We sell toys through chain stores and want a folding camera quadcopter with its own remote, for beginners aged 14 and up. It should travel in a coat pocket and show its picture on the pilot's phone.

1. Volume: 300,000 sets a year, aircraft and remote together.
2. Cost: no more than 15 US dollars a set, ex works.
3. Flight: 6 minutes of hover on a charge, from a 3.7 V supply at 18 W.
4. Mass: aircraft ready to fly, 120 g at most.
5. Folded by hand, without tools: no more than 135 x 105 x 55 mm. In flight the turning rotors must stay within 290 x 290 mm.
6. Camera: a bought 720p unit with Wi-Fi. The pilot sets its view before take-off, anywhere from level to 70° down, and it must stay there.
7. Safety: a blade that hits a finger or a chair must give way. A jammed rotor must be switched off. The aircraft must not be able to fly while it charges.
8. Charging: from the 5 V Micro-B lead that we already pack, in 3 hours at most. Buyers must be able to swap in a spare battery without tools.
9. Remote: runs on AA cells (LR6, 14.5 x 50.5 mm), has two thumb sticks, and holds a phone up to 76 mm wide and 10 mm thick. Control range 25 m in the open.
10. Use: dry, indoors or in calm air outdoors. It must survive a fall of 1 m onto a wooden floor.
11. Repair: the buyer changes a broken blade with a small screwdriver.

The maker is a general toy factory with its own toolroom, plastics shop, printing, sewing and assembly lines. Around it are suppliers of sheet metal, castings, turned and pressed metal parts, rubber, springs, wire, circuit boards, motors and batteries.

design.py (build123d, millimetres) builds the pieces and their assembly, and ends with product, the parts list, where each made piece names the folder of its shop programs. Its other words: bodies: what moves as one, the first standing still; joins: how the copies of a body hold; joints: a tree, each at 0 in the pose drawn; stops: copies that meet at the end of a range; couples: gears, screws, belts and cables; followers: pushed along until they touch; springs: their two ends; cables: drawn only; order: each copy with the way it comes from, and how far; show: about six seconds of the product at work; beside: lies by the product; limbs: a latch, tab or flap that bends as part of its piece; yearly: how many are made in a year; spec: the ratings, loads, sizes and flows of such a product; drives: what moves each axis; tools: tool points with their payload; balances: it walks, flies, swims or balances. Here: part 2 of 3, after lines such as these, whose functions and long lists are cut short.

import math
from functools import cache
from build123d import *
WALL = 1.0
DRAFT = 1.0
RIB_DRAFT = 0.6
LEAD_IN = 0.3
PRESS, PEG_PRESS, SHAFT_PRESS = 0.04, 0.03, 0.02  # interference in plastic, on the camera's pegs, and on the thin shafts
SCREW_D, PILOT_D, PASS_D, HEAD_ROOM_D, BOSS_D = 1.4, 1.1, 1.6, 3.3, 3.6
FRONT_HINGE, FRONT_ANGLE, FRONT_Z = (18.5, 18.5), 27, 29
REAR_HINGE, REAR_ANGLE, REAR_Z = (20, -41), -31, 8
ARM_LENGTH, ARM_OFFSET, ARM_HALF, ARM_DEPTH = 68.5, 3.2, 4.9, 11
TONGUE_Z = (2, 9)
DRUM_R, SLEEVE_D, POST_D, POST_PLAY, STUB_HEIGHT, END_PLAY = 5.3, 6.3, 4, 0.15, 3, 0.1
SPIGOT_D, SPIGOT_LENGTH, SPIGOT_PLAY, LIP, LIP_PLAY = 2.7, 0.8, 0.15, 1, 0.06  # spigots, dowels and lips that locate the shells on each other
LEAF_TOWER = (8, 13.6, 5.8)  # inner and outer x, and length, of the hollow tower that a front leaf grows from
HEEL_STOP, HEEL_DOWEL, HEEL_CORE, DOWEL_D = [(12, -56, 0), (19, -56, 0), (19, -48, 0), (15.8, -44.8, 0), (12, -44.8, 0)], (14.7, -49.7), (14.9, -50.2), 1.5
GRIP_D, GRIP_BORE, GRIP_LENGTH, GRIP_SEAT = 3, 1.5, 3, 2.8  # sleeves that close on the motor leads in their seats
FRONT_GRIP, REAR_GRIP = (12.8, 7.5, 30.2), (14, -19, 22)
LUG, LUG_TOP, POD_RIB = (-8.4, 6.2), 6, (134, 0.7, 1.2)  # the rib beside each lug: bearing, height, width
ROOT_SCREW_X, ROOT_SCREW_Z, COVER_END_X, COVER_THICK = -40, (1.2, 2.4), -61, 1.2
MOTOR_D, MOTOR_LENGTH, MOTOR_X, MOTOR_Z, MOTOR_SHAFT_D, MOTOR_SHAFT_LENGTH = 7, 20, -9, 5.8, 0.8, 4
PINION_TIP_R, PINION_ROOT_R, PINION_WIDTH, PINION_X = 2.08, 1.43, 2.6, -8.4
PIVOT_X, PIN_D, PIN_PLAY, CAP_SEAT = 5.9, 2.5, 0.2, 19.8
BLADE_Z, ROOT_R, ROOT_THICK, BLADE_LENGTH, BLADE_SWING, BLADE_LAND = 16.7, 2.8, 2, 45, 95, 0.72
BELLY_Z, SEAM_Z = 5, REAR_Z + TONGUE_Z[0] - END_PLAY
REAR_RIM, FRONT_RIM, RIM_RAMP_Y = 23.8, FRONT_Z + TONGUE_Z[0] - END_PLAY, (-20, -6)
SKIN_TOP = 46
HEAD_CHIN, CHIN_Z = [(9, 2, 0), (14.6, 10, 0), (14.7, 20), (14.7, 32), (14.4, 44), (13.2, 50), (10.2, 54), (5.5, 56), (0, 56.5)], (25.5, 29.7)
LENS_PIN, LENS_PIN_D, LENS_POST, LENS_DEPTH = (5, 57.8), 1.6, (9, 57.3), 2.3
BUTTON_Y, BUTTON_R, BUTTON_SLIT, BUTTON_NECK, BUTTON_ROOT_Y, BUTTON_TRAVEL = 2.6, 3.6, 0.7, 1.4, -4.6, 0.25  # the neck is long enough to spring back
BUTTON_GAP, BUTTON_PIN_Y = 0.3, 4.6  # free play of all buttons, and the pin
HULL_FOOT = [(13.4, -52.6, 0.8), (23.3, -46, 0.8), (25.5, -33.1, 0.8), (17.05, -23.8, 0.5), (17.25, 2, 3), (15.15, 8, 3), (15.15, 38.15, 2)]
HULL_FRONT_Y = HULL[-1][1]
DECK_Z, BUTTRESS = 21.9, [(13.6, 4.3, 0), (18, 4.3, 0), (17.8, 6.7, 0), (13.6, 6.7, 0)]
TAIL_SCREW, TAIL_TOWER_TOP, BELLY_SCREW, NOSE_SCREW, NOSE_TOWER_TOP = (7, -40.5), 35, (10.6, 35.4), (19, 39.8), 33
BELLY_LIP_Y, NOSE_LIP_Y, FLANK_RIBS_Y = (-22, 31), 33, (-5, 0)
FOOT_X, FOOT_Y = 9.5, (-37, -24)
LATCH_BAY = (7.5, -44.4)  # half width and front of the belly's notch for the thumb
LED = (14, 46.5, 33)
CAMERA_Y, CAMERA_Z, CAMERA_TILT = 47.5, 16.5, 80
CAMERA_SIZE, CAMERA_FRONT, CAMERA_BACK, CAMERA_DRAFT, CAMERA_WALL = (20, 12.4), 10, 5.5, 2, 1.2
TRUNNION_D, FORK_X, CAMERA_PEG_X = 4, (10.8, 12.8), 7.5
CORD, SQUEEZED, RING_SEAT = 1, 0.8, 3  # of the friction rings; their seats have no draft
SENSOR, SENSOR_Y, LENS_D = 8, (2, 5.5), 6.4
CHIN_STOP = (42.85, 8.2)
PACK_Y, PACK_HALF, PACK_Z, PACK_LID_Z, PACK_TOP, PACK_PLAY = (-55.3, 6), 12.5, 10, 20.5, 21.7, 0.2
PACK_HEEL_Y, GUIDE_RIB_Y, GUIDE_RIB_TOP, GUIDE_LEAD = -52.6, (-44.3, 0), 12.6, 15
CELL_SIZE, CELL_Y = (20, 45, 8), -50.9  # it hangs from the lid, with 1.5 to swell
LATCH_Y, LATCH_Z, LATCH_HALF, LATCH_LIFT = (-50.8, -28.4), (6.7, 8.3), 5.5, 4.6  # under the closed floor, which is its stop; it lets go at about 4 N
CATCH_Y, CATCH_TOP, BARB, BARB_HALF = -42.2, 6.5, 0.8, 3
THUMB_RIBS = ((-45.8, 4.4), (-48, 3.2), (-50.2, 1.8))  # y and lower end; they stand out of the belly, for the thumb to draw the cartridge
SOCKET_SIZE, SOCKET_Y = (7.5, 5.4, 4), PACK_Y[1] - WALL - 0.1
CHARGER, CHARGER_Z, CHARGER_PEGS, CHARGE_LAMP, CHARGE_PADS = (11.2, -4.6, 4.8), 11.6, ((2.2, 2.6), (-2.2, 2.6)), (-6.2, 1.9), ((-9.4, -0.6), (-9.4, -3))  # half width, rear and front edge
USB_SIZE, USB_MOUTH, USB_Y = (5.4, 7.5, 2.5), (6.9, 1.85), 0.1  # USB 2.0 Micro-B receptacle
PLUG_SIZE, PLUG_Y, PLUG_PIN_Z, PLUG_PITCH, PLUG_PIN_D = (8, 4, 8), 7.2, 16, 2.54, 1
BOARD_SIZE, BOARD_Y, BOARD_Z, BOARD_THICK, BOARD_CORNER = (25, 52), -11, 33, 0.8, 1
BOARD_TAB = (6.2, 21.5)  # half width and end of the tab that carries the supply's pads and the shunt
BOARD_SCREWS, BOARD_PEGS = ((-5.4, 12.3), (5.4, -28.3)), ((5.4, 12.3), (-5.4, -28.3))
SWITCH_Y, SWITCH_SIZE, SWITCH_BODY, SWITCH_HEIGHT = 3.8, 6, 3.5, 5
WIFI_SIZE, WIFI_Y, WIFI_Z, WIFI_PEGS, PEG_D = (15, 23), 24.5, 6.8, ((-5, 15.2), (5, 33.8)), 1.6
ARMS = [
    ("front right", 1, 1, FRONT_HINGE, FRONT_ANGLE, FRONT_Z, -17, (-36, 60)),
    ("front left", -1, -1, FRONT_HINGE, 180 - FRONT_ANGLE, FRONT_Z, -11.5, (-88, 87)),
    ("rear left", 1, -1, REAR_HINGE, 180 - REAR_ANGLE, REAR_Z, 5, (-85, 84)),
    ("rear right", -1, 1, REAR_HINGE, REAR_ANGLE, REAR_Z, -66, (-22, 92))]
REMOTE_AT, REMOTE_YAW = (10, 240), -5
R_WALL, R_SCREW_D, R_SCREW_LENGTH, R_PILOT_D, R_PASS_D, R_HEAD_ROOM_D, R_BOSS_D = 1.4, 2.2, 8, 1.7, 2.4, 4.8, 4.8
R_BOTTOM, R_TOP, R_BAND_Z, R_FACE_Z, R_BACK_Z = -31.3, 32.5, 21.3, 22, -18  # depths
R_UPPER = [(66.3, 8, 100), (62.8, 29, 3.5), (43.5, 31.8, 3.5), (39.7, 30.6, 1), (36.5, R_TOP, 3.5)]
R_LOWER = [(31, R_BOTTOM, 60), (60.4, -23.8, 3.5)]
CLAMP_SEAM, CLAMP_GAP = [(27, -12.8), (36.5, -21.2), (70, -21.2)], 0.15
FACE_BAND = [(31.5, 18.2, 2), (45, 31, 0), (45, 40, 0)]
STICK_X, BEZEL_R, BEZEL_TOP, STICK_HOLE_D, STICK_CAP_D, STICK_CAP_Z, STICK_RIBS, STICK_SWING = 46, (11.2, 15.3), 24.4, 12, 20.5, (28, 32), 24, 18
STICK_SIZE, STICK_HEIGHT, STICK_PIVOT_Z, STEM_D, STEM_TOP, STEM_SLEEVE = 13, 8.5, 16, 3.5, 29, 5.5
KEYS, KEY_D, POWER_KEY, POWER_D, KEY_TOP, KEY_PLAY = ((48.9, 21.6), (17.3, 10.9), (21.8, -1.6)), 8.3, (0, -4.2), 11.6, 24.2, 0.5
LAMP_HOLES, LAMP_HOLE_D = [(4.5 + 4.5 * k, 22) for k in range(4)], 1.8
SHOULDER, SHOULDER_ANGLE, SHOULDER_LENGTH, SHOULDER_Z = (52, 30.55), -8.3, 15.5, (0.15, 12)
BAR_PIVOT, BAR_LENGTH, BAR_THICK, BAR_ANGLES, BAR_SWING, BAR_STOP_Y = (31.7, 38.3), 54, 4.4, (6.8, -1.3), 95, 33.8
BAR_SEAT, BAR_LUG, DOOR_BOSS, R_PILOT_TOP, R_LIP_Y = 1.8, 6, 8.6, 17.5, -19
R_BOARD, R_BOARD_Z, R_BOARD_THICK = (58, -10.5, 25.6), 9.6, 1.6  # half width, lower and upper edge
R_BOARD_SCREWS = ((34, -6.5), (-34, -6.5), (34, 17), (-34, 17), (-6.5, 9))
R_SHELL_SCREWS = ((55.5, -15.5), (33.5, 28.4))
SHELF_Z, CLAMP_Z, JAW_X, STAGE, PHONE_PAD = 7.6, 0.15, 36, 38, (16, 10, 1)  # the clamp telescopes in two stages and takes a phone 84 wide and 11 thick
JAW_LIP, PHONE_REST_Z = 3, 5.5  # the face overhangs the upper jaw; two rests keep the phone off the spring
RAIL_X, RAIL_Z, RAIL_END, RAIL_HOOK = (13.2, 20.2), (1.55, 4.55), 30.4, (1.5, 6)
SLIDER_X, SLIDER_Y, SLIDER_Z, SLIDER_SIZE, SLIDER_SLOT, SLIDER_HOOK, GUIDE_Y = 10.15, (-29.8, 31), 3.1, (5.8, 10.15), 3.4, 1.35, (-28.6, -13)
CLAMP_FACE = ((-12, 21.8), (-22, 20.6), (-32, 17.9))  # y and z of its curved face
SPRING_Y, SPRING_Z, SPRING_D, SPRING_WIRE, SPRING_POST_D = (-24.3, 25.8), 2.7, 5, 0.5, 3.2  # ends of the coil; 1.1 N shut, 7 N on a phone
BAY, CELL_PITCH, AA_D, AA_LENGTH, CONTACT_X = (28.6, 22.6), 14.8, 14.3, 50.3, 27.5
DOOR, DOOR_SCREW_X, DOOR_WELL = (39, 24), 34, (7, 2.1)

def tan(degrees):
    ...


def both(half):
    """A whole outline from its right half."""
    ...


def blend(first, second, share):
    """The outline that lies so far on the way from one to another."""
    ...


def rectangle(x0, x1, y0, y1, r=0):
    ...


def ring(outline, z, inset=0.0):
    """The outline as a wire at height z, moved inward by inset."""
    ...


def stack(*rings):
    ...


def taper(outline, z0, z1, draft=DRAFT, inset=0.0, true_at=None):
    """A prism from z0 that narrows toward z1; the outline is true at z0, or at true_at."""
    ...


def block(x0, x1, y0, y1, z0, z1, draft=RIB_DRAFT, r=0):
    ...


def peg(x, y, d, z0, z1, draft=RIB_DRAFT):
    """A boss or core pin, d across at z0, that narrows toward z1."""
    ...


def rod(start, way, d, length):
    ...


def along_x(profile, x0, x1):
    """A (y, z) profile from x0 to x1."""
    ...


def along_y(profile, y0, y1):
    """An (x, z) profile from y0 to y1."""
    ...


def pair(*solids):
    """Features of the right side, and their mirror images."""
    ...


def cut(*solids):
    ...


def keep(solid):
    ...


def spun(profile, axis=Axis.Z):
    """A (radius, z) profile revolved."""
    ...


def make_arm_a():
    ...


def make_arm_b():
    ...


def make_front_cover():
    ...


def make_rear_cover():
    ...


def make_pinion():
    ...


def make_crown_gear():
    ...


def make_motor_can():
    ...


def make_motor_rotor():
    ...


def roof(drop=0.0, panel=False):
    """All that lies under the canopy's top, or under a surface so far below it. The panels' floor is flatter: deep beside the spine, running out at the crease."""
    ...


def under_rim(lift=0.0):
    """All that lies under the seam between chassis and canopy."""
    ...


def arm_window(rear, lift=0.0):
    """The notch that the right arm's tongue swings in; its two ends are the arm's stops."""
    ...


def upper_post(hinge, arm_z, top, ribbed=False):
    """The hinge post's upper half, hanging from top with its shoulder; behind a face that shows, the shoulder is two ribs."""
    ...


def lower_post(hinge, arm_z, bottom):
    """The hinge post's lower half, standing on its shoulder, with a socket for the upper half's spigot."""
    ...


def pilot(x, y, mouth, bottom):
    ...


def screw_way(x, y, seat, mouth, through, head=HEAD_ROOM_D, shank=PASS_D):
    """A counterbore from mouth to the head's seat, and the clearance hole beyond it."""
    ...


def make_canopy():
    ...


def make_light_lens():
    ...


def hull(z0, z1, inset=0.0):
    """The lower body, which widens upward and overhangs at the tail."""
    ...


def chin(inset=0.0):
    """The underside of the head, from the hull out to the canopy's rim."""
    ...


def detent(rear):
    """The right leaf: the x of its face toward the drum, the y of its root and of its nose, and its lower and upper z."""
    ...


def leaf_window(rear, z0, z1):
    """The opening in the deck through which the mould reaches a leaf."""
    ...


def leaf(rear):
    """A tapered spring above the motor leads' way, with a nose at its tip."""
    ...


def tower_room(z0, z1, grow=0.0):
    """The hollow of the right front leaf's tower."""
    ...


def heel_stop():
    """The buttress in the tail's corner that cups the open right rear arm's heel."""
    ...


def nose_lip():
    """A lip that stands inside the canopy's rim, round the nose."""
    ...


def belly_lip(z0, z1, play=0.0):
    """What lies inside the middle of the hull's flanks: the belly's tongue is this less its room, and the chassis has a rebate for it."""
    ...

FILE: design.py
@cache
def make_chassis():
    deck_top, under = DECK_Z + WALL, DECK_Z + 0.3
    with BuildPart() as chassis:
        add([hull(SEAM_Z, FRONT_RIM + 0.5), chin()])
        keep(under_rim())
        cut(hull(deck_top, FRONT_RIM + 3, WALL), chin(WALL))
        cut(taper(both(HULL_FOOT), SEAM_Z - 1, DECK_Z, RIB_DRAFT, WALL - 0.05, true_at=SEAM_Z))
        cut(belly_lip(SEAM_Z - 1, SEAM_Z + LIP, LIP_PLAY))
        add([nose_lip(), *pair(heel_stop())])
        cut(*pair(arm_window(rear=True), peg(*HEEL_DOWEL, DOWEL_D + SPIGOT_PLAY, SEAM_Z, SEAM_Z + 2.5, 0), peg(*HEEL_CORE, 2.2, deck_top, 15)))
        # ribs and a lip that locate the canopy's flanks and tail
        rib = [(15, under), (16.9, under), (16.9, FRONT_RIM), (16.6, FRONT_RIM), (16.5, FRONT_RIM + LIP), (16.2, FRONT_RIM + LIP + 0.4), (15.4, FRONT_RIM + LIP + 0.4)]
        add(pair(*(along_y(rib, y - 1, y + 1) & block(14, 18, y - 0.6, y + 0.6, under, FRONT_RIM + 2) for y in FLANK_RIBS_Y)))
        add(along_x([(-55.5, under), (-53.9, under), (-53.95, REAR_RIM + LIP), (-54.9, REAR_RIM + LIP), (-55.12, REAR_RIM), (-55.5, REAR_RIM)], -10, 10))
        # mouth of the battery tunnel, and the slot for the camera's flex
        tunnel = PACK_HALF + PACK_PLAY
        cut(block(-tunnel - 0.13, tunnel + 0.13, -60, -44, SEAM_Z - 0.5, DECK_Z), block(-4, 4, HULL_FRONT_Y - 3, HULL_FRONT_Y + 1, SEAM_Z - 1, 19.5))
        # deck: openings and the plug's pocket
        cut(*(block(-8.5, 8.5, y0, y1, DECK_Z - 1, deck_top + 1, 0, 2) for y0, y1 in ((-23.5, 3.5), (17, 28.5))))
        add(block(-5.2, 5.2, PACK_Y[1] + 0.05, PLUG_Y + PLUG_SIZE[1] + 1.2, under, 13.7))
        cut(block(-PLUG_SIZE[0] / 2 - 0.13, PLUG_SIZE[0] / 2 + 0.13, PLUG_Y - 0.13, PLUG_Y + PLUG_SIZE[1] + 0.13, 13, DECK_Z), block(-2.2, 2.2, 5, 8, 13, 17.2))
        cut(block(-3, 3, PLUG_Y + 0.5, PLUG_Y + 3.5, DECK_Z - 1, deck_top + 1, 0, 1))
        # seats for the sleeves that grip the motor leads
        (x, y, z), seat = FRONT_GRIP, GRIP_SEAT
        add(pair(peg(*REAR_GRIP[:2], GRIP_D + 2, under, REAR_GRIP[2] + GRIP_LENGTH - 0.4), block(x - 2.6, x + 2.6, y + 0.6, y + 2.4, under, z + 1.6)))
        cut(*pair(peg(*REAR_GRIP[:2], seat, DECK_Z, deck_top + 3, 0), rod(FRONT_GRIP, (0, 1, 0), seat, GRIP_LENGTH), block(x - seat / 2, x + seat / 2, y, y + GRIP_LENGTH, z, z + 2, 0)))
        # hinge posts and detent leaves
        add(pair(*upper_post(REAR_HINGE, REAR_Z, under), *(s.cut(under_chin()) for s in lower_post(FRONT_HINGE, FRONT_Z, CHIN_Z[0]))))
        add(pair(block(REAR_HINGE[0], REAR_HINGE[0] + 3.7, REAR_HINGE[1] - 2.2, REAR_HINGE[1] + 1.9, under, REAR_Z + TONGUE_Z[1] + 0.4)))
        cut(*pair(pilot(*REAR_HINGE, SEAM_Z + STUB_HEIGHT - SPIGOT_LENGTH, 18.4), peg(*REAR_HINGE, 3.4, deck_top, 18.4)))
        cut(*pair(*screw_way(*FRONT_HINGE, FRONT_RIM - WALL, CHIN_Z[0], FRONT_RIM + STUB_HEIGHT)))
        cut(*pair(leaf_window(True, DECK_Z - 1, deck_top + 1), leaf_window(False, DECK_Z - 1, deck_top + 1)))
        # each rear leaf grows from a corner of two ribs, tied to the hull; each front one from a tower that doesn't twist
        face, root_y, _, z0, _ = detent(rear=True)
        add(pair(leaf(rear=True), block(tunnel, 22, root_y + 0.02, root_y + 2, under, z0) & hull(SEAM_Z, REAR_RIM, WALL / 2), block(tunnel, tunnel + 1.3, root_y + 1, root_y + 5.5, under, z0)))
        (x0, x1, length), (face, root_y, _, _, z1) = LEAF_TOWER, detent(rear=False)
        add(pair(leaf(rear=False), block(x0, x1, root_y + 0.02, root_y + length, under, z1), block(x1 - 1, 15, root_y + 0.1, root_y + length, under, CHIN_Z[0] + 0.9)))
        cut(*pair(tower_room(z1, deck_top)))
        # buttresses that share the folded front arms' stops with the canopy
        buttress = taper(BUTTRESS, under, FRONT_RIM + 2.8, RIB_DRAFT, true_at=FRONT_RIM)
        add(pair(buttress.cut(under_chin().cut(hull(DECK_Z, FRONT_RIM, WALL / 2)))))
        # screw bosses and the board's posts
        x, y = BELLY_SCREW
        add(pair(peg(x, y, BOSS_D + 0.6, under, SEAM_Z), block(x - 1.4, x + 1.4, y, HULL_FRONT_Y - 0.8, under, SEAM_Z), peg(*TAIL_SCREW, 5.7, under, TAIL_TOWER_TOP)))
        add(pair(peg(*NOSE_SCREW, 5.6, CHIN_Z[0], NOSE_TOWER_TOP).cut(under_chin())))
        cut(*pair(*screw_way(*NOSE_SCREW, NOSE_TOWER_TOP - WALL, CHIN_Z[0], NOSE_TOWER_TOP)))
        cut(*pair(pilot(*BELLY_SCREW, SEAM_Z, 15), peg(*BELLY_SCREW, 2.2, deck_top, 15), *screw_way(*TAIL_SCREW, TAIL_TOWER_TOP - WALL, DECK_Z, TAIL_TOWER_TOP)))
        add([peg(x, y, BOSS_D + 0.2, under, BOARD_Z) for x, y in (*BOARD_SCREWS, *BOARD_PEGS)])
        add([peg(x, y, PASS_D - 0.1, BOARD_Z, BOARD_Z + 1.5, 0) for x, y in BOARD_PEGS])
        add(peg(0, SWITCH_Y + 1.3, 2.8, under, BOARD_Z))  # takes the thumb's push under the switch
        cut(*(pilot(x, y, BOARD_Z, BOARD_Z - 6) for x, y in BOARD_SCREWS))
        add(pair((peg(*LENS_POST, 2.7, CHIN_Z[0], SKIN_TOP) & roof(LENS_DEPTH + 0.1)).cut(under_chin())))  # posts that trap the lens
        # upper half of the camera's fork, its level stop, and the lamps' forks
        add(pair(fork_cheek(HULL_FRONT_Y - 0.8, CAMERA_Y + 4, CHIN_Z[0] + 0.5)))
        cut(trunnion_eye())
        add(block(-2, 2, CAMERA_Y + 6.5, CAMERA_Y + 8, CHIN_Z[0] + 0.5, CAMERA_Z + CAMERA_SIZE[1] / 2 - 6.5 * tan(CAMERA_DRAFT) + 0.01))
        add(pair(block(LED[0] - 2.8, LED[0] + 2.8, LED[1] + 1, LED[1] + 3, CHIN_Z[0], LED[2] + 1.5).cut(under_chin())))
        cut(*pair(rod(LED, (0, 1, 0), 3.06, 5), block(LED[0] - 1.53, LED[0] + 1.53, LED[1], LED[1] + 5, LED[2], LED[2] + 2, 0)))
    return chassis.part


@cache
def under_chin():
    """What lies below the middle of the chin's wall."""
    return block(-40, 40, 0, 70, 20, FRONT_RIM - 0.6, 0) - chin(WALL / 2)


def fork_cheek(y0, y1, root):
    """Half of the fork's right cheek, from its root to the tilt axis; beside the ring it has no draft."""
    knee, outline = CAMERA_Z + math.copysign(RING_SEAT, root - CAMERA_Z), rectangle(*FORK_X, y0, y1)
    return taper(outline, root, knee, RIB_DRAFT, true_at=knee).fuse(taper(outline, knee, CAMERA_Z, 0))


def trunnion_eye():
    return rod((-15, CAMERA_Y, CAMERA_Z), (1, 0, 0), TRUNNION_D + 0.2, 30)


def belly_body(inset=0.0):
    half, front = LATCH_BAY
    outline = [(half, front, 0.5), (half, HULL_FOOT[0][1], 0.5), *HULL_FOOT]
    low = [outline[0], *((x, max(y, HULL_FOOT[0][1] + 0.9), r) for x, y, r in outline[1:])]
    return stack(ring(both(low), BELLY_Z + inset, 0.9 + 0.6 * inset), ring(both(low), BELLY_Z + 1 + 0.6 * inset, 0.2 + inset), ring(both(outline), SEAM_Z + inset, 0.95 * inset))


def horn_profile(lift=0.0):
    """Underside of the camera fork's lower half, as (y, z)."""
    return [(HULL_FRONT_Y - 1.2, 7 + lift), (CHIN_STOP[0], 7 + lift), (CAMERA_Y + 4, CAMERA_Z - 3.2 + lift)]


@cache
def make_belly():
    floor = BELLY_Z + WALL
    with BuildPart() as belly:
        add(belly_body())
        cut(belly_body(WALL))
        add(pair(block(FOOT_X - 0.8, FOOT_X + 0.8, *FOOT_Y, BELLY_Z + 0.3, 0, 2, 0.6)))
        add(belly_lip(SEAM_Z, SEAM_Z + LIP - 0.1) - taper(both(HULL_FOOT), SEAM_Z + LIP, SEAM_Z - 1, DRAFT, 0.95 * WALL, true_at=SEAM_Z))
        # the cartridge's rails, its guides with their lead-in, and the catch with a window for the barb
        (y0, y1), x = GUIDE_RIB_Y, PACK_HALF + 0.05
        guide = [(x + 0.6, y0, 0), (x + 1.3, y0, 0), (x + 1.3, y1, 0), (x, y1, 0), (x, y0 + 0.6 / tan(GUIDE_LEAD), 0)]
        add(pair(block(9.5, 10.5, -50.9, 5, floor - 0.3, SEAM_Z), taper(guide, floor - 0.3, GUIDE_RIB_TOP, RIB_DRAFT)))
        add(block(-LATCH_HALF - 1, LATCH_HALF + 1, LATCH_BAY[1] + 0.6, CATCH_Y, floor - 0.3, CATCH_TOP, 0))
        cut(block(-LATCH_HALF - 0.4, LATCH_HALF + 0.4, LATCH_BAY[1] - 1, CATCH_Y, SEAM_Z + 1, CATCH_TOP), block(-BARB_HALF - 0.4, BARB_HALF + 0.4, CATCH_Y, CATCH_Y + 3.5, BELLY_Z, floor, 0))
        # dowels that tie the rear arms' stops to the belly
        add(pair(peg(*HEEL_DOWEL, 3, floor - 0.3, SEAM_Z) & belly_body(0.3).fuse(hull(SEAM_Z - 0.1, SEAM_Z + 1, 0.3)), peg(*HEEL_DOWEL, DOWEL_D, SEAM_Z, SEAM_Z + 2.2, 0)))
        add(pair(*lower_post(REAR_HINGE, REAR_Z, floor - 0.3), peg(*BELLY_SCREW, 5.5, floor - 0.3, SEAM_Z) & belly_body(0.3)))
        add(pair(block(REAR_HINGE[0], REAR_HINGE[0] + 3.3, REAR_HINGE[1] - 2.2, REAR_HINGE[1] + 1.9, floor - 0.3, SEAM_Z - 0.3) & belly_body(0.3)))
        cut(*pair(*screw_way(*REAR_HINGE, SEAM_Z - WALL, BELLY_Z, SEAM_Z + STUB_HEIGHT), *screw_way(*BELLY_SCREW, SEAM_Z - WALL, BELLY_Z, SEAM_Z)))
        cut(*pair(peg(*TAIL_SCREW, 3.6, BELLY_Z, floor, 0)))  # the driver's way to the tail screws
        with BuildSketch(Plane.XY.offset(BELLY_Z)):
            with Locations((0, WIFI_Y), (0, -8), (0, -28)):
                with GridLocations(2.8, 0, 5, 1):
                    SlotOverall(13, 1.4, rotation=90)
        extrude(amount=WALL, mode=Mode.SUBTRACT)
        add(block(-2.6, 2.6, PLUG_Y + 1.3, PLUG_Y + 2.7, floor - 0.3, DECK_Z - PLUG_SIZE[2] - 0.1))  # keeps the plug in its pocket
        for x, y in WIFI_PEGS:  # pads that the Wi-Fi board is taped to, and its two pegs
            add([*pair(peg(x, y, 3.6, floor - 0.3, WIFI_Z, 0)), peg(x, y, PEG_D, WIFI_Z, WIFI_Z + 1.5, 2)])
        # lower half of the camera's fork, and the lip that stops the camera's tilt
        add(block(-FORK_X[1] + 0.3, FORK_X[1] - 0.3, HULL_FRONT_Y - 1.2, CHIN_STOP[0], 7, CHIN_STOP[1], 0))
        side = along_x([*horn_profile(), (CAMERA_Y + 4, CAMERA_Z), (HULL_FRONT_Y - 1.2, CAMERA_Z)], 9, 14)
        add(pair(fork_cheek(HULL_FRONT_Y - 0.04, CAMERA_Y + 4.05, 7) & side))
        cut(trunnion_eye())
    return belly.part


# ---------------------------------------------------------------- camera: z is its line of sight, x its tilt axis

def camera_cup(depth, inset=0.0):
    """The housing on one side of the seam; depth is negative for the back."""
    outline, way = rectangle(-CAMERA_SIZE[0] / 2, CAMERA_SIZE[0] / 2, -CAMERA_SIZE[1] / 2, CAMERA_SIZE[1] / 2, 2.5), math.copysign(1, depth)
    cup = taper(outline, -way * inset, depth - way * inset, CAMERA_DRAFT, inset, true_at=0)
    return cup.fillet(1.6 - inset, cup.edges().group_by(Axis.Z)[-1 if depth > 0 else 0])


def camera_half(depth):
    """A cup with half of each trunnion, and of the flat that its ring bears on."""
    r, end = TRUNNION_D / 2, FORK_X[1] + LEAD_IN
    profile = [(9.3, 0), (9.3, r), (end - LEAD_IN, r), (end, r - LEAD_IN), (end + 0.05, 0)]
    axle = Solid.revolve(Face(Wire.make_polygon([(x, math.copysign(y, depth), 0) for x, y in profile])), 180, Axis.X)
    seat = block(9.3, CAMERA_SIZE[0] / 2, -RING_SEAT, RING_SEAT, 0, math.copysign(RING_SEAT, depth), 0)
    return camera_cup(depth).cut(camera_cup(depth, CAMERA_WALL)).fuse(*pair(axle, seat))


@cache
def make_camera_front():
    face, nest = CAMERA_FRONT - CAMERA_WALL, SENSOR / 2 + 0.12
    with BuildPart() as front:
        add(camera_half(CAMERA_FRONT))
        add([block(-x, x, -y, y, face + 0.3, SENSOR_Y[0] + 1) for x, y in ((6.2, 0.6), (0.6, 5.4))])  # ribs that seat the module
        cut(block(-nest, nest, -nest, nest, *SENSOR_Y))
        add(block(-7, 7, -4.2, 4.2, CAMERA_FRONT - 0.3, CAMERA_FRONT + 0.5, 20, 1.6))  # bezel
        cut(peg(0, 0, LENS_D + 0.4, SENSOR_Y[1] - 1, CAMERA_FRONT + 1))
        add(pair(peg(CAMERA_PEG_X, 0, 3.9, face + 0.3, 0)))
        cut(*pair(peg(CAMERA_PEG_X, 0, PEG_D - PEG_PRESS, 0, 3, 0), peg(CAMERA_PEG_X, 0, PEG_D - 0.2, 3, 7)))
    return front.part


@cache
def make_camera_back():
    face = CAMERA_WALL - CAMERA_BACK
    with BuildPart() as back:
        add(camera_half(-CAMERA_BACK))
        add(pair(peg(CAMERA_PEG_X, 0, 3.8, face - 0.3, 0), peg(CAMERA_PEG_X, 0, PEG_D, 0, 2.4, 0)))
        add([block(-3, 3, y - 0.6, y + 0.6, face - 0.3, SENSOR_Y[0]) for y in (-2.8, 2.8)])  # ribs that hold the module
        cut(block(-3.5, 3.5, -1, 1, face + 1, -CAMERA_BACK - 1, 0, 0.5))  # slot for the flex
    return back.part


@cache
def make_camera_module():
    with BuildPart() as module:
        add([block(-SENSOR / 2, SENSOR / 2, -SENSOR / 2, SENSOR / 2, *SENSOR_Y, 0), peg(0, 0, LENS_D, SENSOR_Y[1], CAMERA_FRONT, 0)])
        cut(peg(0, 0, 4.4, CAMERA_FRONT, CAMERA_FRONT - 0.8, 55))
    return module.part


# ---------------------------------------------------------------- battery

def pack_outline():
    return rectangle(-PACK_HALF, PACK_HALF, *PACK_Y, 1.5)


def pack_body(inset=0.0):
    """The tray, whose end slants like the tail."""
    foot = rectangle(0.1 - PACK_HALF, PACK_HALF - 0.1, PACK_HEEL_Y, PACK_Y[1] - 0.1, 1.5)
    return stack(ring(blend(foot, pack_outline(), inset / (PACK_LID_Z - PACK_Z)), PACK_Z + inset, inset), ring(pack_outline(), PACK_LID_Z, inset))


def usb_window():
    """The way to the charge socket, in the right wall; the tunnel covers it, so the aircraft can't fly on charge."""
    z = CHARGER_Z + BOARD_THICK
    return block(CHARGER[0], PACK_HALF + 20, USB_Y - USB_SIZE[1] / 2 - 0.2, USB_Y + USB_SIZE[1] / 2 + 0.2, z - 0.1, z + USB_SIZE[2] + 0.1, 0)


@cache
def make_battery_tray():
    floor, (tip, root), (under, top), barb_y = PACK_Z + WALL, LATCH_Y, LATCH_Z, CATCH_Y + 0.15
    with BuildPart() as tray:
        add(pack_body())
        cut(pack_body(WALL))
        # latch: a tongue under the floor on a braced root, with a barb and ribs for the thumb
        add(along_x([(root + 0.5, under), (root + 0.5, top), (tip + 3, top), (tip, top - 0.4), (tip, under)], -LATCH_HALF, LATCH_HALF))
        add(taper(rectangle(-LATCH_HALF, LATCH_HALF, root, root + 1.8), PACK_Z + 0.3, under, RIB_DRAFT, true_at=under))
        add(pair(along_x([(root + 1, under), (root + 1.8, under), (root + 10, PACK_Z + 0.3), (root + 1, PACK_Z + 0.3)], 2.4, 3.6)))
        add(along_x([(barb_y, under + 0.2), (barb_y, CATCH_TOP - BARB), (barb_y + 0.5, CATCH_TOP - BARB), (barb_y + 3.5, under + 0.2)], -BARB_HALF, BARB_HALF))
        add([block(-LATCH_HALF, LATCH_HALF, y - 0.6, y + 0.6, under, z) for y, z in THUMB_RIBS])
        # the wall between cell and charger, and pegs that locate the charger and carry the socket
        add(block(-PACK_HALF + 0.6, PACK_HALF - 0.6, CHARGER[1] - 1.2, CHARGER[1] - 0.1, floor - 0.3, PLUG_PIN_Z - 0.8))
        for x, y in CHARGER_PEGS:
            add([peg(x, y, 2.6, floor - 0.3, CHARGER_Z, 0), peg(x, y, PASS_D - 0.1, CHARGER_Z, PLUG_PIN_Z - SOCKET_SIZE[2] / 2, 0)])
        add([block(x - 0.6, x + 0.6, CHARGER[1] - 0.5, CHARGER[2] + 0.6, floor - 0.3, CHARGER_Z, 0) for x in (-7, 4.6)])
        cut(pack_mouth(), usb_window())
    return tray.part


def pack_mouth(sink=0.0):
    return block(-2.6, 2.6, PACK_Y[1] - 2, PACK_Y[1] + 2, PACK_LID_Z + 1, PLUG_PIN_Z - 1.2 - sink)


@cache
def make_battery_lid():
    with BuildPart() as lid:
        add(taper(pack_outline(), PACK_LID_Z, PACK_TOP, 10))
        lip = pack_body(WALL + 0.1) & taper(pack_outline(), PACK_LID_Z, PACK_LID_Z - 1, 0)  # it follows the tray's slanted end
        add(lip - taper(pack_outline(), PACK_LID_Z, PACK_LID_Z - 2, 0, 2 * WALL + 0.3))
        # a rib and two corners hold the socket; two posts hold the charger down; its lamp shows through a hole
        half, back, foot = SOCKET_SIZE[0] / 2 + 0.05, SOCKET_Y - SOCKET_SIZE[1] - 0.05, PLUG_PIN_Z - 1
        add(block(-half - 0.5, half + 0.5, 0.9, 2, PACK_LID_Z, PLUG_PIN_Z + SOCKET_SIZE[2] / 2, 0))
        corner = [(2.4, back - 1.1, 0), (half + 1.1, back - 1.1, 0), (half + 1.1, 2, 0), (half, 2, 0), (half, back, 0), (2.4, back, 0)]
        add(pair(taper(corner, PACK_LID_Z, foot, RIB_DRAFT)))
        add([peg(-9, 2.6, 2, PACK_LID_Z, CHARGER_Z + BOARD_THICK), peg(8.4, USB_Y, 2, PACK_LID_Z, CHARGER_Z + BOARD_THICK + USB_SIZE[2] + 0.05)])
        cut(peg(*CHARGE_LAMP, 1.4, PACK_LID_Z, PACK_TOP, 0))
    return lid.part


@cache
def make_cell():
    with BuildPart() as cell:
        Box(*CELL_SIZE, align=(Align.CENTER, Align.MIN, Align.MAX))
        fillet(cell.edges().filter_by(Axis.Y), 2)
    return cell.part


@cache
def make_battery_socket():
    with BuildPart() as socket:
        Box(*SOCKET_SIZE, align=(Align.CENTER, Align.MAX, Align.CENTER))
        cut(*pair(rod((PLUG_PITCH / 2, 0, 0), (0, -1, 0), PLUG_PIN_D + 0.06, 4.8), Solid.make_cone(1.1, 0.4, 0.7, Plane((PLUG_PITCH / 2, 0, 0), z_dir=(0, -1, 0)))))
    return socket.part


@cache
def make_charge_board():
    with BuildPart() as board:
        with BuildSketch():
            with Locations((0, (CHARGER[1] + CHARGER[2]) / 2)):
                RectangleRounded(2 * CHARGER[0], CHARGER[2] - CHARGER[1], BOARD_CORNER)
            with Locations(*CHARGER_PEGS):
                Circle(PASS_D / 2, mode=Mode.SUBTRACT)
        extrude(amount=BOARD_THICK)
    return board.part


@cache
def make_charge_socket():
    """Its mouth looks along x."""
    (depth, _, height), (wide, high) = USB_SIZE, USB_MOUTH
    z0, z1 = (height - high) / 2, (height + high) / 2
    with BuildPart() as socket:
        Box(*USB_SIZE, align=(Align.MAX, Align.CENTER, Align.MIN))
        cut(along_x([(0.75 - wide / 2, z0), (wide / 2 - 0.75, z0), (wide / 2, z0 + 0.75), (wide / 2, z1), (-wide / 2, z1), (-wide / 2, z0 + 0.75)], -3.5, 0))
        add(block(-depth, -0.7, -2.5, 2.5, z1 - 0.9, z1 - 0.3, 0))
    return socket.part

@cache
def make_battery_plug():
    with BuildPart() as plug:
        Box(*PLUG_SIZE, align=(Align.CENTER, Align.MIN, Align.MAX))
        add(pair(rod((PLUG_PITCH / 2, 0, PLUG_PIN_Z - DECK_Z), (0, -1, 0), PLUG_PIN_D, 6.2)))
    return plug.part


# ---------------------------------------------------------------- boards and small bought parts

def flight_board_outline():
    (width, length), (half, end) = BOARD_SIZE, BOARD_TAB
    return both([(width / 2, BOARD_Y - length / 2), (width / 2, BOARD_Y + length / 2), (half, BOARD_Y + length / 2), (half, end)])


@cache
def make_flight_board():
    with BuildPart() as board:
        with BuildSketch() as sketch:
            Polygon(*flight_board_outline(), align=None)
            fillet(sketch.vertices(), BOARD_CORNER)
            with Locations(*BOARD_SCREWS, *BOARD_PEGS):
                Circle(PASS_D / 2, mode=Mode.SUBTRACT)
        extrude(amount=BOARD_THICK)
    return board.part


@cache
def make_wifi_board():
    with BuildPart() as board:
        add(block(-WIFI_SIZE[0] / 2, WIFI_SIZE[0] / 2, WIFI_Y - WIFI_SIZE[1] / 2, WIFI_Y + WIFI_SIZE[1] / 2, 0, BOARD_THICK, 0, 1))
        with Locations((0, WIFI_Y)):  # processor, radio, memory, and the sockets for flex and lead
            add([block(-2.5, 3.5, -2, 4, 0.5, 1.7, 0), block(-2, 3, -9, -4, 0.5, 1.7, 0), block(4.2, 7, -4, 1, 0.5, 2.2, 0), block(-4.5, 3, 7.5, 11, 0.5, 2, 0), block(-7, -3.6, -5, 0, 0.5, 2.2, 0)])
        cut(*(peg(x, y, PEG_D + 0.2, 0, 1, 0) for x, y in WIFI_PEGS))
    return board.part


@cache
def make_switch():
    with BuildPart() as switch:
        Box(SWITCH_SIZE, SWITCH_SIZE, SWITCH_BODY, align=(Align.CENTER, Align.CENTER, Align.MIN))
        cut(peg(0, 0, 3.6, SWITCH_BODY, 1.5 - BUTTON_TRAVEL, 0))
    return switch.part


@cache
def make_switch_plunger():
    with BuildPart() as plunger:
        add(peg(0, 0, 3.5, 1.5, SWITCH_HEIGHT, 0))
    return plunger.part


@cache
def make_led():
    with BuildPart() as led:
        add([peg(0, 0, 3.8, 0, 1, 0), peg(0, 0, 3, 1, 3.7, 0), *pair(block(1, 1.5, -0.25, 0.25, -4, 0, 0))])
        with Locations((0, 0, 3.7)):
            Sphere(1.5, arc_size1=0, align=(Align.CENTER, Align.CENTER, Align.MIN))
    return led.part


@cache
def make_screw(d, length):
    """Pan-head tapping screw with a cross recess."""
    head_r, head = 0.95 * d, 0.83 * d
    with BuildPart() as screw:
        add(spun([(0, -length), (0.1 * d, -length), (d / 2, 0.8 * d - length), (d / 2, 0), (head_r, 0), (head_r, 0.55 * head), (0.68 * d, head), (0, head)]))
        with Locations((0, 0, head)):
            Box(1.1 * d, 0.25 * d, d, mode=Mode.SUBTRACT)
            Box(0.25 * d, 1.1 * d, d, mode=Mode.SUBTRACT)
    return screw.part


# ---------------------------------------------------------------- remote

R_ROOF, R_BOARD_TOP = R_BAND_Z - R_WALL, R_BOARD_Z + R_BOARD_THICK
KEY_PLACES = [(side * x, y) for x, y in KEYS for side in (1, -1)]
AA_Z = -R_WALL - 0.05 - AA_D / 2
JAW_Y, SPRING_POST_Y = CLAMP_SEAM[-1][1] + JAW_LIP, SPRING_Y[1] + 0.5 + SPRING_POST_D / 2
SIDE_SWITCH_Y = -R_WALL - BUTTON_GAP - 0.96 - SWITCH_BODY - 2.6


def remote_body(z, radius, inset=0.0):
    """The remote's outline from the seam to z, where its edge is rounded."""
    way = math.copysign(1, z)
    body = taper(both(R_LOWER + R_UPPER), -way * inset, z - way * inset, DRAFT, inset, true_at=0)
    return body.fillet(radius - inset, body.faces().sort_by(Axis.Z)[-1 if z > 0 else 0].edges())


def clamp_zone(grow=0.0, z0=-3, z1=R_FACE_Z + 3):
    """What lies below the seam between the face and the phone clamp."""
    return taper(both([(70, -45, 0), *((x, y, 1.5 * (x < 70)) for x, y in reversed(CLAMP_SEAM))]), z1, z0, DRAFT, -grow, true_at=R_FACE_Z)


def shelf(inset=0.0):
    """The low part of the front shell, behind the clamp's face."""
    outline = both([*R_LOWER, (62.5, -12, 0), (62.5, 0, 0)])
    return taper(outline, -inset, SHELF_Z - inset, DRAFT, R_WALL + 0.3 + inset, true_at=0)


def shoulder_frame(side):
    return Pos(side * SHOULDER[0], SHOULDER[1]) * Rot(0, 0, side * SHOULDER_ANGLE)


def front_notches(lift=0.0):
    """Ways through the front shell's rim, for the shoulder buttons, the clamp's sliders and its spring."""
    half = SHOULDER_LENGTH / 2 + 0.25
    return [*pair(shoulder_frame(1) * block(-half, half, -2.2, 2, -1, SHOULDER_Z[1] + 0.15 + lift), block(SLIDER_X - 0.25, SLIDER_X + SLIDER_SIZE[1] + 0.25, -34, -27, -1, SHELF_Z - R_WALL - 0.02 + lift)),
            block(-5, 5, -34, -27, -1, SHELF_Z - R_WALL - 0.05 + lift)]


def upper_jaw(inset=0.0):
    """What is set back under the face's lower edge, so that the edge is a lip over the phone."""
    return taper(rectangle(-70, 70, -45, JAW_Y), R_FACE_Z - R_WALL + inset, -3, DRAFT, -inset, true_at=R_FACE_Z)


def front_body(inset=0.0):
    return remote_body(R_FACE_Z, 2.6, inset).cut(clamp_zone(inset), upper_jaw(inset)).fuse(shelf(inset))


def remote_lip(z0, z1, play=0.0):
    """What lies inside the middle of the rim: the back shell's tongue is this less its room, and the front shell has a rebate for it."""
    return taper(both(R_LOWER + R_UPPER), z0, z1, DRAFT, R_WALL / 2 - play, true_at=0) & block(-70, 70, R_LIP_Y - 2 * play, 40, -5, 5, 0)


def bezel(inset=0.0):
    inner, outer = BEZEL_R
    crest = [(inner + 0.3 + inset, BEZEL_TOP - inset), (inner + 1.5, BEZEL_TOP - inset), (outer - 1.2 - inset, R_FACE_Z + 1.5 - 0.8 * inset)]
    return spun([(inner + inset, R_FACE_Z - 0.3 - 2 * inset), *crest, (outer - inset, R_FACE_Z - 0.3 - 2 * inset)])


@cache
def make_remote_front():
    ceiling, above = R_FACE_Z - R_WALL, R_FACE_Z + 3
    band = both(FACE_BAND)
    with BuildPart() as shell:
        add(front_body())
        add(pair(block(BAR_PIVOT[0] - 1, BAR_PIVOT[0] + 4.4, R_TOP - 1, BAR_STOP_Y, 0, 2.9, 0)))  # the bars' stops
        cut(front_body(R_WALL).cut(taper(band, R_ROOF, above, 0, -R_WALL)))
        cut(taper(band, R_FACE_Z + 2, R_BAND_Z, 25, true_at=R_FACE_Z), *front_notches(), remote_lip(-1, LIP + 0.1, LIP_PLAY))
        add(pair(Pos(STICK_X, 0) * bezel()))
        cut(*pair(peg(STICK_X, 0, STICK_HOLE_D, ceiling - 1, above, 0)))
        cut(*(peg(x, y, KEY_D + KEY_PLAY, ceiling - 2, above, 0) for x, y in KEY_PLACES), peg(*POWER_KEY, POWER_D + KEY_PLAY, ceiling - 1, above, 0))
        cut(*(peg(x, y, KEY_D + 2.4, ceiling - 2, ceiling, 0) for x, y in KEY_PLACES))
        cut(*(peg(x, y, LAMP_HOLE_D, R_ROOF - 1, above, 0) for x, y in LAMP_HOLES))
        # the spring's post, tied to the wall above the hook; the back shell then shuts the hook in
        add([peg(0, SPRING_POST_Y, SPRING_POST_D, R_ROOF + 0.2, 0.05), block(-0.8, 0.8, SPRING_POST_Y, R_TOP - 1, R_ROOF + 0.2, SPRING_Z + SPRING_D / 2)])
        # bosses, and guides for the sliders, whose hooks stop on the inner ones
        for (x, y), z in [*((p, R_BOARD_TOP) for p in R_BOARD_SCREWS), *(((s * x, y), 0) for x, y in R_SHELL_SCREWS for s in (1, -1))]:
            add(peg(x, y, R_BOSS_D + 0.2, ceiling + 0.2, z))
            if y > R_BOARD[2]:
                add(block(x - 1.9, x + 1.9, y, R_TOP - 1, R_ROOF, LIP + 0.1))
            cut(peg(x, y, R_PILOT_D + 0.15, z, min(z + R_PILOT_TOP, R_ROOF), 0.5))
        under = SHELF_Z - R_WALL + 0.3
        add(pair(*(block(x, x + 1.3, *GUIDE_Y, under, 0) for x in (SLIDER_X - 1.45, SLIDER_X + SLIDER_SIZE[1] + 0.15))))
    return shell.part


def bay_body(grow=0.0):
    """The cells' room, open to the back; with grow, what is built round it."""
    return taper(rectangle(-BAY[0], BAY[0], -BAY[1], BAY[1], 0.6), -R_WALL + grow, R_BACK_Z + (0.5 if grow else -1), -RIB_DRAFT, -grow, true_at=-R_WALL)


def door_body(grow=0.0):
    """The door's plate with the two wells that sink its screws; with grow, what is built round it."""
    inside = R_BACK_Z + R_WALL + max(grow, 0)
    plate = taper(rectangle(-DOOR[0], DOOR[0], -DOOR[1], DOOR[1], 2), R_BACK_Z, inside, 0, -grow)
    return plate.fuse(*pair(peg(DOOR_SCREW_X, 0, DOOR_WELL[0] + 0.3 + 2 * grow, inside, inside + DOOR_WELL[1], 0)))


def shoulder_cradle():
    """Ribs of the back shell: two stop the right shoulder button, and the one between them backs its switch."""
    floor, top, stop = R_BACK_Z + R_WALL - 0.3, R_BOARD_Z - 0.6, -R_WALL - BUTTON_GAP - 1 - BUTTON_TRAVEL - 0.1
    rib = lambda x0, x1, y0, y1, z: taper(rectangle(x0, x1, y0, y1), floor, z, 0.5, true_at=top)
    back = SIDE_SWITCH_Y - 0.05
    ribs = rib(-5, 5, back - 1.1, back, top).fuse(*pair(rib(4, 5, back - 1, stop, top), rib(4, 5, stop - 1, -0.9, 0)))
    return shoulder_frame(1) * ribs & remote_body(R_BACK_Z, 3.2, 0.5).fuse(block(0, 70, 0, 40, 0, top, 0))


@cache
def make_remote_back():
    floor = R_BACK_Z + R_WALL
    seat = floor + DOOR_WELL[1]
    with BuildPart() as shell:
        add(remote_body(R_BACK_Z, 3.2))
        cut(remote_body(R_BACK_Z, 3.2, R_WALL))
        add(remote_lip(0, LIP).cut(taper(both(R_LOWER + R_UPPER), LIP + 1, -1, DRAFT, R_WALL, true_at=0), *pair(shoulder_frame(1) * block(-9, 9, -3, 2, -1, 2, 0))))
        add([bay_body(R_WALL), door_body(R_WALL), *pair(peg(DOOR_SCREW_X, 0, R_BOSS_D + 0.2, seat, seat + DOOR_BOSS), shoulder_cradle())])
        cut(bay_body(), door_body(), *pair(peg(DOOR_SCREW_X, 0, R_PILOT_D + 0.1, seat, seat + DOOR_BOSS - 1.2, 0.5)))
        # posts that the contacts slip behind, and the holes for their leads
        add(pair(*(block(CONTACT_X - 1.3, CONTACT_X + 0.1, y - 0.7, y + 0.7, -R_WALL + 0.2, -11) for y in (-20.6, -9.2, -5.6, 5.6, 9.2, 20.6))))
        add([block(s * (CONTACT_X - 1), s * (BAY[0] + 0.3), y0, y1, -R_WALL + 0.2, -4.3, 0) for s in (1, -1)
             for y0, y1 in ((21.39, 22.9), (-21.39, -22.9), (s * 6.59, s * 8.21))])
        cut(*(block(s * (CONTACT_X - 0.6), s * (BAY[0] - 0.1), s * CELL_PITCH - 1.5, s * CELL_PITCH + 1.5, 1, -R_WALL - 0.5, 0) for s in (1, -1)))
        for x, y in R_SHELL_SCREWS:
            add(pair(peg(x, y, R_HEAD_ROOM_D + 2.7, floor - 0.3, 0) & remote_body(R_BACK_Z, 3.2, 0.5)))
            cut(*pair(*screw_way(x, y, -R_WALL - 0.2, R_BACK_Z, 0, R_HEAD_ROOM_D - 0.2, R_PASS_D)))
        # lugs for the antenna bars, a rib under the spring's post, and ribs that the sliders run on
        x, y = BAR_PIVOT
        add(pair(taper([(x - 2.6, R_TOP - 1, 0), (x + 2.6, R_TOP - 1, 0), (x + 2.6, y + 2.6, 2.5), (x - 2.6, y + 2.6, 2.5)], 0, -2.8)))
        add(pair(peg(x, y, R_BOSS_D + 0.2, 0, -BAR_LUG), block(x - 0.8, x + 0.8, R_TOP - 1, y, 0, -BAR_LUG)))
        cut(*pair(peg(x, y, R_PILOT_D + 0.1, 0, -BAR_LUG, 0.5)))
        ribs = [block(s * RAIL_X[0] + s * 2.4, s * RAIL_X[0] + s * 3.8, y0, y1, floor - 0.3, 0) for s in (1, -1) for y0, y1 in ((R_BOTTOM + 0.9, -BAY[1] - 0.7), (BAY[1] + 0.7, R_TOP - 0.9))]
        add([(rib & remote_body(R_BACK_Z, 3.2, 0.5)) - door_body(R_WALL / 2) for rib in (block(-1, 1, BAY[1] + 0.7, R_TOP - 0.9, floor - 0.3, 0), *ribs)])
    return shell.part


@cache
def make_battery_door():
    inside = R_BACK_Z + R_WALL
    with BuildPart() as door:
        add(door_body(-0.15))
        add([block(x - 0.5, x + 0.5, -20, 20, inside, AA_Z - AA_D / 2 - 0.3, 0) for x in (-15, 15)])
        add(pair(block(CONTACT_X - 0.4, BAY[0] - 0.15, -21, 21, inside, -13.65)))  # ribs that keep the contacts in
        for x in (DOOR_SCREW_X, -DOOR_SCREW_X):
            cut(*screw_way(x, 0, R_BACK_Z + DOOR_WELL[1], R_BACK_Z, inside + DOOR_WELL[1], R_HEAD_ROOM_D - 0.2, R_PASS_D))
    return door.part


def clamp_face(drop=0.0):
    """What lies behind the phone clamp's curved face."""
    arc = [(-75, y, z - drop) for y, z in CLAMP_FACE]
    back = [arc[2], (-75, arc[2][1], -5), (-75, arc[0][1], -5), arc[0]]
    return Solid.extrude(Face(Wire([Edge.make_three_point_arc(*arc), *(Edge.make_line(a, b) for a, b in zip(back, back[1:]))])), (150, 0, 0))


def clamp_body(inset=0.0):
    return taper(both(R_LOWER + R_UPPER), CLAMP_Z - inset, R_FACE_Z + 3, DRAFT, inset, true_at=0) & clamp_face(inset)


def under_rails():
    """What lies under the rails' top, which has draft where the clamp's face overhangs it."""
    knee = CLAMP_FACE[0][0]
    return along_x([(-80, -40), (80, -40), (80, RAIL_Z[1]), (knee, RAIL_Z[1]), (-80, RAIL_Z[1] + (knee + 80) * tan(RIB_DRAFT))], -120, 120)


def phone_way():
    """The clamp's right end is open behind its face, so that a phone reaches through."""
    return clamp_face(R_WALL) & block(JAW_X, 74, -40, 0, R_FACE_Z + 3, -5, -RIB_DRAFT)


@cache
def make_phone_clamp():
    (x0, x1), (z0, z1), skirt = RAIL_X, RAIL_Z, R_BOTTOM + 0.8
    hook_x, hook_y = x0 - RAIL_HOOK[0], RAIL_END - RAIL_HOOK[1]
    with BuildPart() as clamp:
        add(clamp_body())
        fillet(clamp.faces().filter_by(GeomType.CYLINDER).sort_by(Axis.Z)[-1].edges().filter_by_position(Axis.Y, -40, -12.5), 1.2)
        cut(clamp_body(R_WALL))
        keep(clamp_zone(-CLAMP_GAP))
        cut(*pair(phone_way()))
        # two rails with hooks, and the eye for the spring between the phone's rests
        rail = [(x0, skirt, 0), (x1, skirt, 0), (x1, RAIL_END, 1), (hook_x, RAIL_END, 1), (hook_x, hook_y, 0), (x0, hook_y, 0)]
        add(pair(taper(rail, z1 + 0.5, z0, RIB_DRAFT) & under_rails()))
        add([block(-3.5, 3.5, skirt, SPRING_Y[0] - 0.1, SPRING_Z - 0.8, SPRING_Z + 0.8, 0), *pair(block(3, 4.4, skirt, SPRING_Y[0] - 0.1, z1, SPRING_Z - 0.8, 0), block(3, 4.4, skirt, SPRING_Y[0] - 0.1, z1, PHONE_REST_Z, 0))])
        cut(peg(0, SPRING_Y[0] - 2.6, 1.8, 0, z1, 0))
    return clamp.part


@cache
def make_slider():
    """The clamp's middle stage: a channel, open toward z, with a step that stops the rail's hook and a hook of its own."""
    (width, depth), (y0, y1), half = SLIDER_SIZE, SLIDER_Y, SLIDER_SLOT / 2
    with BuildPart() as slider:
        add([block(-width / 2, width / 2, y0, y1, 0, depth, 0.55), block(-width / 2, width / 2, GUIDE_Y[1] + STAGE, y1, 0, -SLIDER_HOOK, 0)])
        for floor, start in ((R_WALL + RAIL_HOOK[0], y0 - 1), (R_WALL, RAIL_END - RAIL_HOOK[1] - STAGE)):
            cut(taper(rectangle(-half, half, start, y1 + 1), floor, depth + 1, -0.55, true_at=R_WALL))
    return slider.part


@cache
def make_clamp_spring():
    with BuildPart() as spring:
        with BuildSketch():
            Circle(SPRING_D / 2)
            Circle(SPRING_D / 2 - SPRING_WIRE, mode=Mode.SUBTRACT)
        extrude(amount=SPRING_Y[1] - SPRING_Y[0])
    return spring.part


def key(d):
    """A domed button with a flange under the face and a pin on its switch."""
    r, flange, switch_top = d / 2, R_FACE_Z - R_WALL - BUTTON_GAP, R_BOARD_TOP + SWITCH_HEIGHT
    with BuildPart() as button:
        with BuildSketch(Plane.XZ):
            with BuildLine():
                Polyline((0, switch_top), (1.2, switch_top), (1.3, KEY_TOP - 1.5), (r - 1.2, KEY_TOP - 1.9), (r - 1.1, flange - 1), (r + 1, flange - 1), (r + 1, flange), (r, flange), (r - 0.05, KEY_TOP - 0.9))
                TangentArc((0.4, KEY_TOP), (r - 0.05, KEY_TOP - 0.9), tangent=(1, 0))
                Polyline((0.4, KEY_TOP), (0, KEY_TOP), (0, switch_top))
            make_face()
        revolve(axis=Axis.Z)
    return button.part


@cache
def make_button():
    return key(KEY_D)


@cache
def make_power_button():
    with BuildPart() as button:
        add(key(POWER_D))
        with BuildSketch(Plane.XY.offset(KEY_TOP - 0.55)):
            Circle(3.4)
            Circle(2.7, mode=Mode.SUBTRACT)
            Rectangle(2.6, 4, align=(Align.CENTER, Align.MIN), mode=Mode.SUBTRACT)
            Rectangle(0.7, 3.4, align=(Align.CENTER, Align.MIN))
        extrude(amount=1, mode=Mode.SUBTRACT)
    return button.part


@cache
def make_shoulder_button():
    half, inside = SHOULDER_LENGTH / 2, -R_WALL - BUTTON_GAP
    outline = [(half + 0.8, inside - 1, 0.3), (half + 0.8, inside, 0.3), (half, inside, 0), (half, 1.9, 1.2)]
    with BuildPart() as button:
        add(taper(both(outline), *SHOULDER_Z, RIB_DRAFT))
        cut(*pair(block(0.6, half - 1.2, inside + 0.1, 0.7, SHOULDER_Z[0], SHOULDER_Z[1] - 1.2, RIB_DRAFT, 0.4)))
    return button.part


@cache
def make_stick_cap():
    r, (under, top) = STICK_CAP_D / 2, STICK_CAP_Z
    with BuildPart() as cap:
        with BuildSketch(Plane.XZ):
            with BuildLine():
                Polyline((0, STEM_TOP), (STEM_D / 2 - PRESS / 2, STEM_TOP), (STEM_D / 2 - PRESS / 2, STEM_TOP - 3), (STEM_D / 2 + 0.1, STEM_TOP - 3.2), (STEM_D / 2 + 0.15, STEM_TOP - STEM_SLEEVE), (3.1, STEM_TOP - STEM_SLEEVE),
                         (3.2, top - 1.7), (5.5, top - 1.7), (r - 1.2, under + 0.7), (r - 1.1, under), (r, under), (r - 0.1, under + 1.6), (5.6, top), (4, top))
                TangentArc((0.4, top - 0.7), (4, top), tangent=(1, 0))
                Polyline((0.4, top - 0.7), (0, top - 0.7), (0, STEM_TOP))
            make_face()
        revolve(axis=Axis.Z)
        with PolarLocations(0, STICK_RIBS):  # grip flutes and a ring of pips
            add(along_y([(6, top + 0.3), (6, top - 0.5), (r + 0.2, under + 1), (r + 0.2, top + 0.3)], -0.4, 0.4), mode=Mode.SUBTRACT)
        with PolarLocations(0, 16):
            add(peg(4.8, 0, 0.8, top, top + 0.3, 20))
    return cap.part


@cache
def make_stick_base():
    half, pivot = STICK_SIZE / 2, STICK_PIVOT_Z - R_BOARD_TOP
    with BuildPart() as base:
        add([block(-half, half, -half, half, 0, STICK_HEIGHT, 0), block(-4.5, 4.5, -half - 2.6, -half, 0, STICK_HEIGHT, 0), block(half, half + 2.6, -4.5, 4.5, 0, STICK_HEIGHT, 0)])
        with Locations((0, 0, pivot)):
            Sphere(3.3, mode=Mode.SUBTRACT)
        cut(peg(0, 0, STEM_D / math.cos(math.radians(STICK_SWING)) + 0.05, pivot, STICK_HEIGHT + 1, -STICK_SWING))
    return base.part


@cache
def make_stick_stem():
    with BuildPart() as stem:  # knurled under the cap, and drawn plain
        Sphere(3.25)
        add(peg(0, 0, STEM_D, 0, STEM_TOP - STICK_PIVOT_Z, 0))
    return stem.part


@cache
def make_right_bar():
    outline = [(4.3, -4.2, 4.1), (4.3, 3, 0.4), (-BAR_LENGTH, 2.9, 0.5), (-BAR_LENGTH, 0.7, 0.5), (-21, 0.3, 1), (-7, -4.2, 2)]
    with BuildPart() as bar:
        add(taper(outline, 0, BAR_THICK))
        cut(*screw_way(0, 0, BAR_SEAT, BAR_THICK, 0, R_HEAD_ROOM_D - 0.4, R_PASS_D), block(-0.5, 0.5, 0, 4, BAR_THICK - 2, BAR_THICK, 0))
        cut(taper([(-4, -2.9, 0.5), (-4, 1.7, 0.5), (-18, 1.7, 0.3), (-18, 0.8, 0.3), (-7, -2.9, 1)], 0, BAR_THICK - 1.4))  # cored from behind
    return bar.part


@cache
def make_left_bar():
    with BuildPart() as bar:
        add(make_right_bar().mirror(Plane.YZ))
    return bar.part


@cache
def make_remote_board():
    with BuildPart() as board:
        with BuildSketch():
            with Locations((0, (R_BOARD[1] + R_BOARD[2]) / 2)):
                RectangleRounded(2 * R_BOARD[0], R_BOARD[2] - R_BOARD[1], BOARD_CORNER)
            with Locations(*R_BOARD_SCREWS):
                Circle(R_PASS_D / 2, mode=Mode.SUBTRACT)
        extrude(amount=R_BOARD_THICK)
    return board.part


@cache
def make_aa_cell():
    with BuildPart() as cell:
        add(spun([(0, 0), (6.75, 0), (AA_D / 2, 0.5), (AA_D / 2, 48.6), (6.75, 49.1), (2.55, 49.1), (2.55, AA_LENGTH), (0, AA_LENGTH)]))
    return cell.part


@cache
def make_contact(poles):
    """A plate with folded edges against the bay's end, with a dome for each plus and a coil for each minus; x points at the cells."""
    half, gap = (len(poles) - 1) * CELL_PITCH / 2 + 6.6, BAY[0] - AA_LENGTH / 2
    with BuildPart() as contact:
        add([block(0, 0.3, -half, half, -R_WALL, -13.5, 0), *(block(0, BAY[0] - CONTACT_X - 0.1 + PRESS, s * half, s * (half - 1.5), -R_WALL, -4, 0) for s in (1, -1))])
        for k, pole in enumerate(poles):
            seat = Plane((0.2, (k - (len(poles) - 1) / 2) * CELL_PITCH, AA_Z), z_dir=(1, 0, 0))
            add(Solid.make_cone(3.4, 2, gap - 0.2 + (1.2 if pole == "-" else -1.2), seat))
    return contact.part


@cache
def make_side_switch():
    with BuildPart() as switch:
        Box(SWITCH_SIZE, 4, SWITCH_BODY, align=(Align.CENTER, Align.CENTER, Align.MIN))
        cut(peg(0, 0, 2.1, SWITCH_BODY, 1.5 - BUTTON_TRAVEL, 0))
    return switch.part


@cache
def make_side_plunger():
    with BuildPart() as plunger:
        add(peg(0, 0, 2, 1.5, SWITCH_BODY + 2.6, 0))
    return plunger.part


# ---------------------------------------------------------------- places

HINGES = [Pos(side * x, y, z) * Rot(0, 0, angle) for _, _, side, (x, y), angle, z, _, _ in ARMS]
PODS = [hinge * Pos(ARM_LENGTH, arm[1] * ARM_OFFSET) for hinge, arm in zip(HINGES, ARMS)]
HUBS = [pod * Rot(0, 0, arm[6] - arm[4]) for pod, arm in zip(PODS, ARMS)]
BLADES = [[hub * Rot(0, 0, 180 * k) * Pos(PIVOT_X, 0, BLADE_Z) * Rot(0, 0, swing) for k, swing in enumerate(arm[7])] for hub, arm in zip(HUBS, ARMS)]
MOTOR = Pos(MOTOR_X, 0, MOTOR_Z) * Rot(0, 90, 0)
CAMERA = Pos(0, CAMERA_Y, CAMERA_Z) * Rot(-90, 0, 0)
FLIP = Rot(180, 0, 0)
REMOTE = Pos(*REMOTE_AT, -R_BOTTOM) * Rot(0, 0, REMOTE_YAW) * Rot(90, 0, 0)
SIDES = (1, -1)
COVER_SEATS = [*((LUG[0], s * LUG[1], WALL - COVER_THICK) for s in SIDES), (ROOT_SCREW_X, 0, ROOT_SCREW_Z[0])]
SIDE_SWITCHES = [REMOTE * shoulder_frame(s) * Pos(0, SIDE_SWITCH_Y, R_BOARD_Z - 2) * Rot(-90, 0, 0) for s in SIDES]
BARS = [REMOTE * Pos(s * BAR_PIVOT[0], BAR_PIVOT[1]) * Rot(0, 0, s * angle) for s, angle in zip(SIDES, BAR_ANGLES)]

if __name__ == "__main__":
    hub_screw, short, long, remote_screw = make_screw(SCREW_D, 4), make_screw(SCREW_D, 5), make_screw(SCREW_D, 8), make_screw(R_SCREW_D, R_SCREW_LENGTH)
    assembly = Compound(children=[
        Pos() * make_chassis(),  # Chassis-1
        Pos() * make_canopy(),  # Canopy-1
        Pos() * make_belly(),  # Belly-1
        Pos() * make_light_lens(),  # Light lens-1
        *[pod * make_arm_a() for pod in PODS[0::2]],  # Arm A
        *[pod * make_arm_b() for pod in PODS[1::2]],  # Arm B
        *[pod * make_front_cover() for pod in PODS[:2]],  # Front cover
        *[pod * make_rear_cover() for pod in PODS[2:]],  # Rear cover
        *[pod * MOTOR * make_motor_can() for pod in PODS],  # Motor can
        *[pod * MOTOR * make_motor_rotor() for pod in PODS],  # Motor rotor
        *[pod * MOTOR * Pos(0, 0, PINION_X - MOTOR_X) * make_pinion() for pod in PODS],  # Pinion
        *[pod * make_crown_gear() for pod in PODS],  # Crown gear
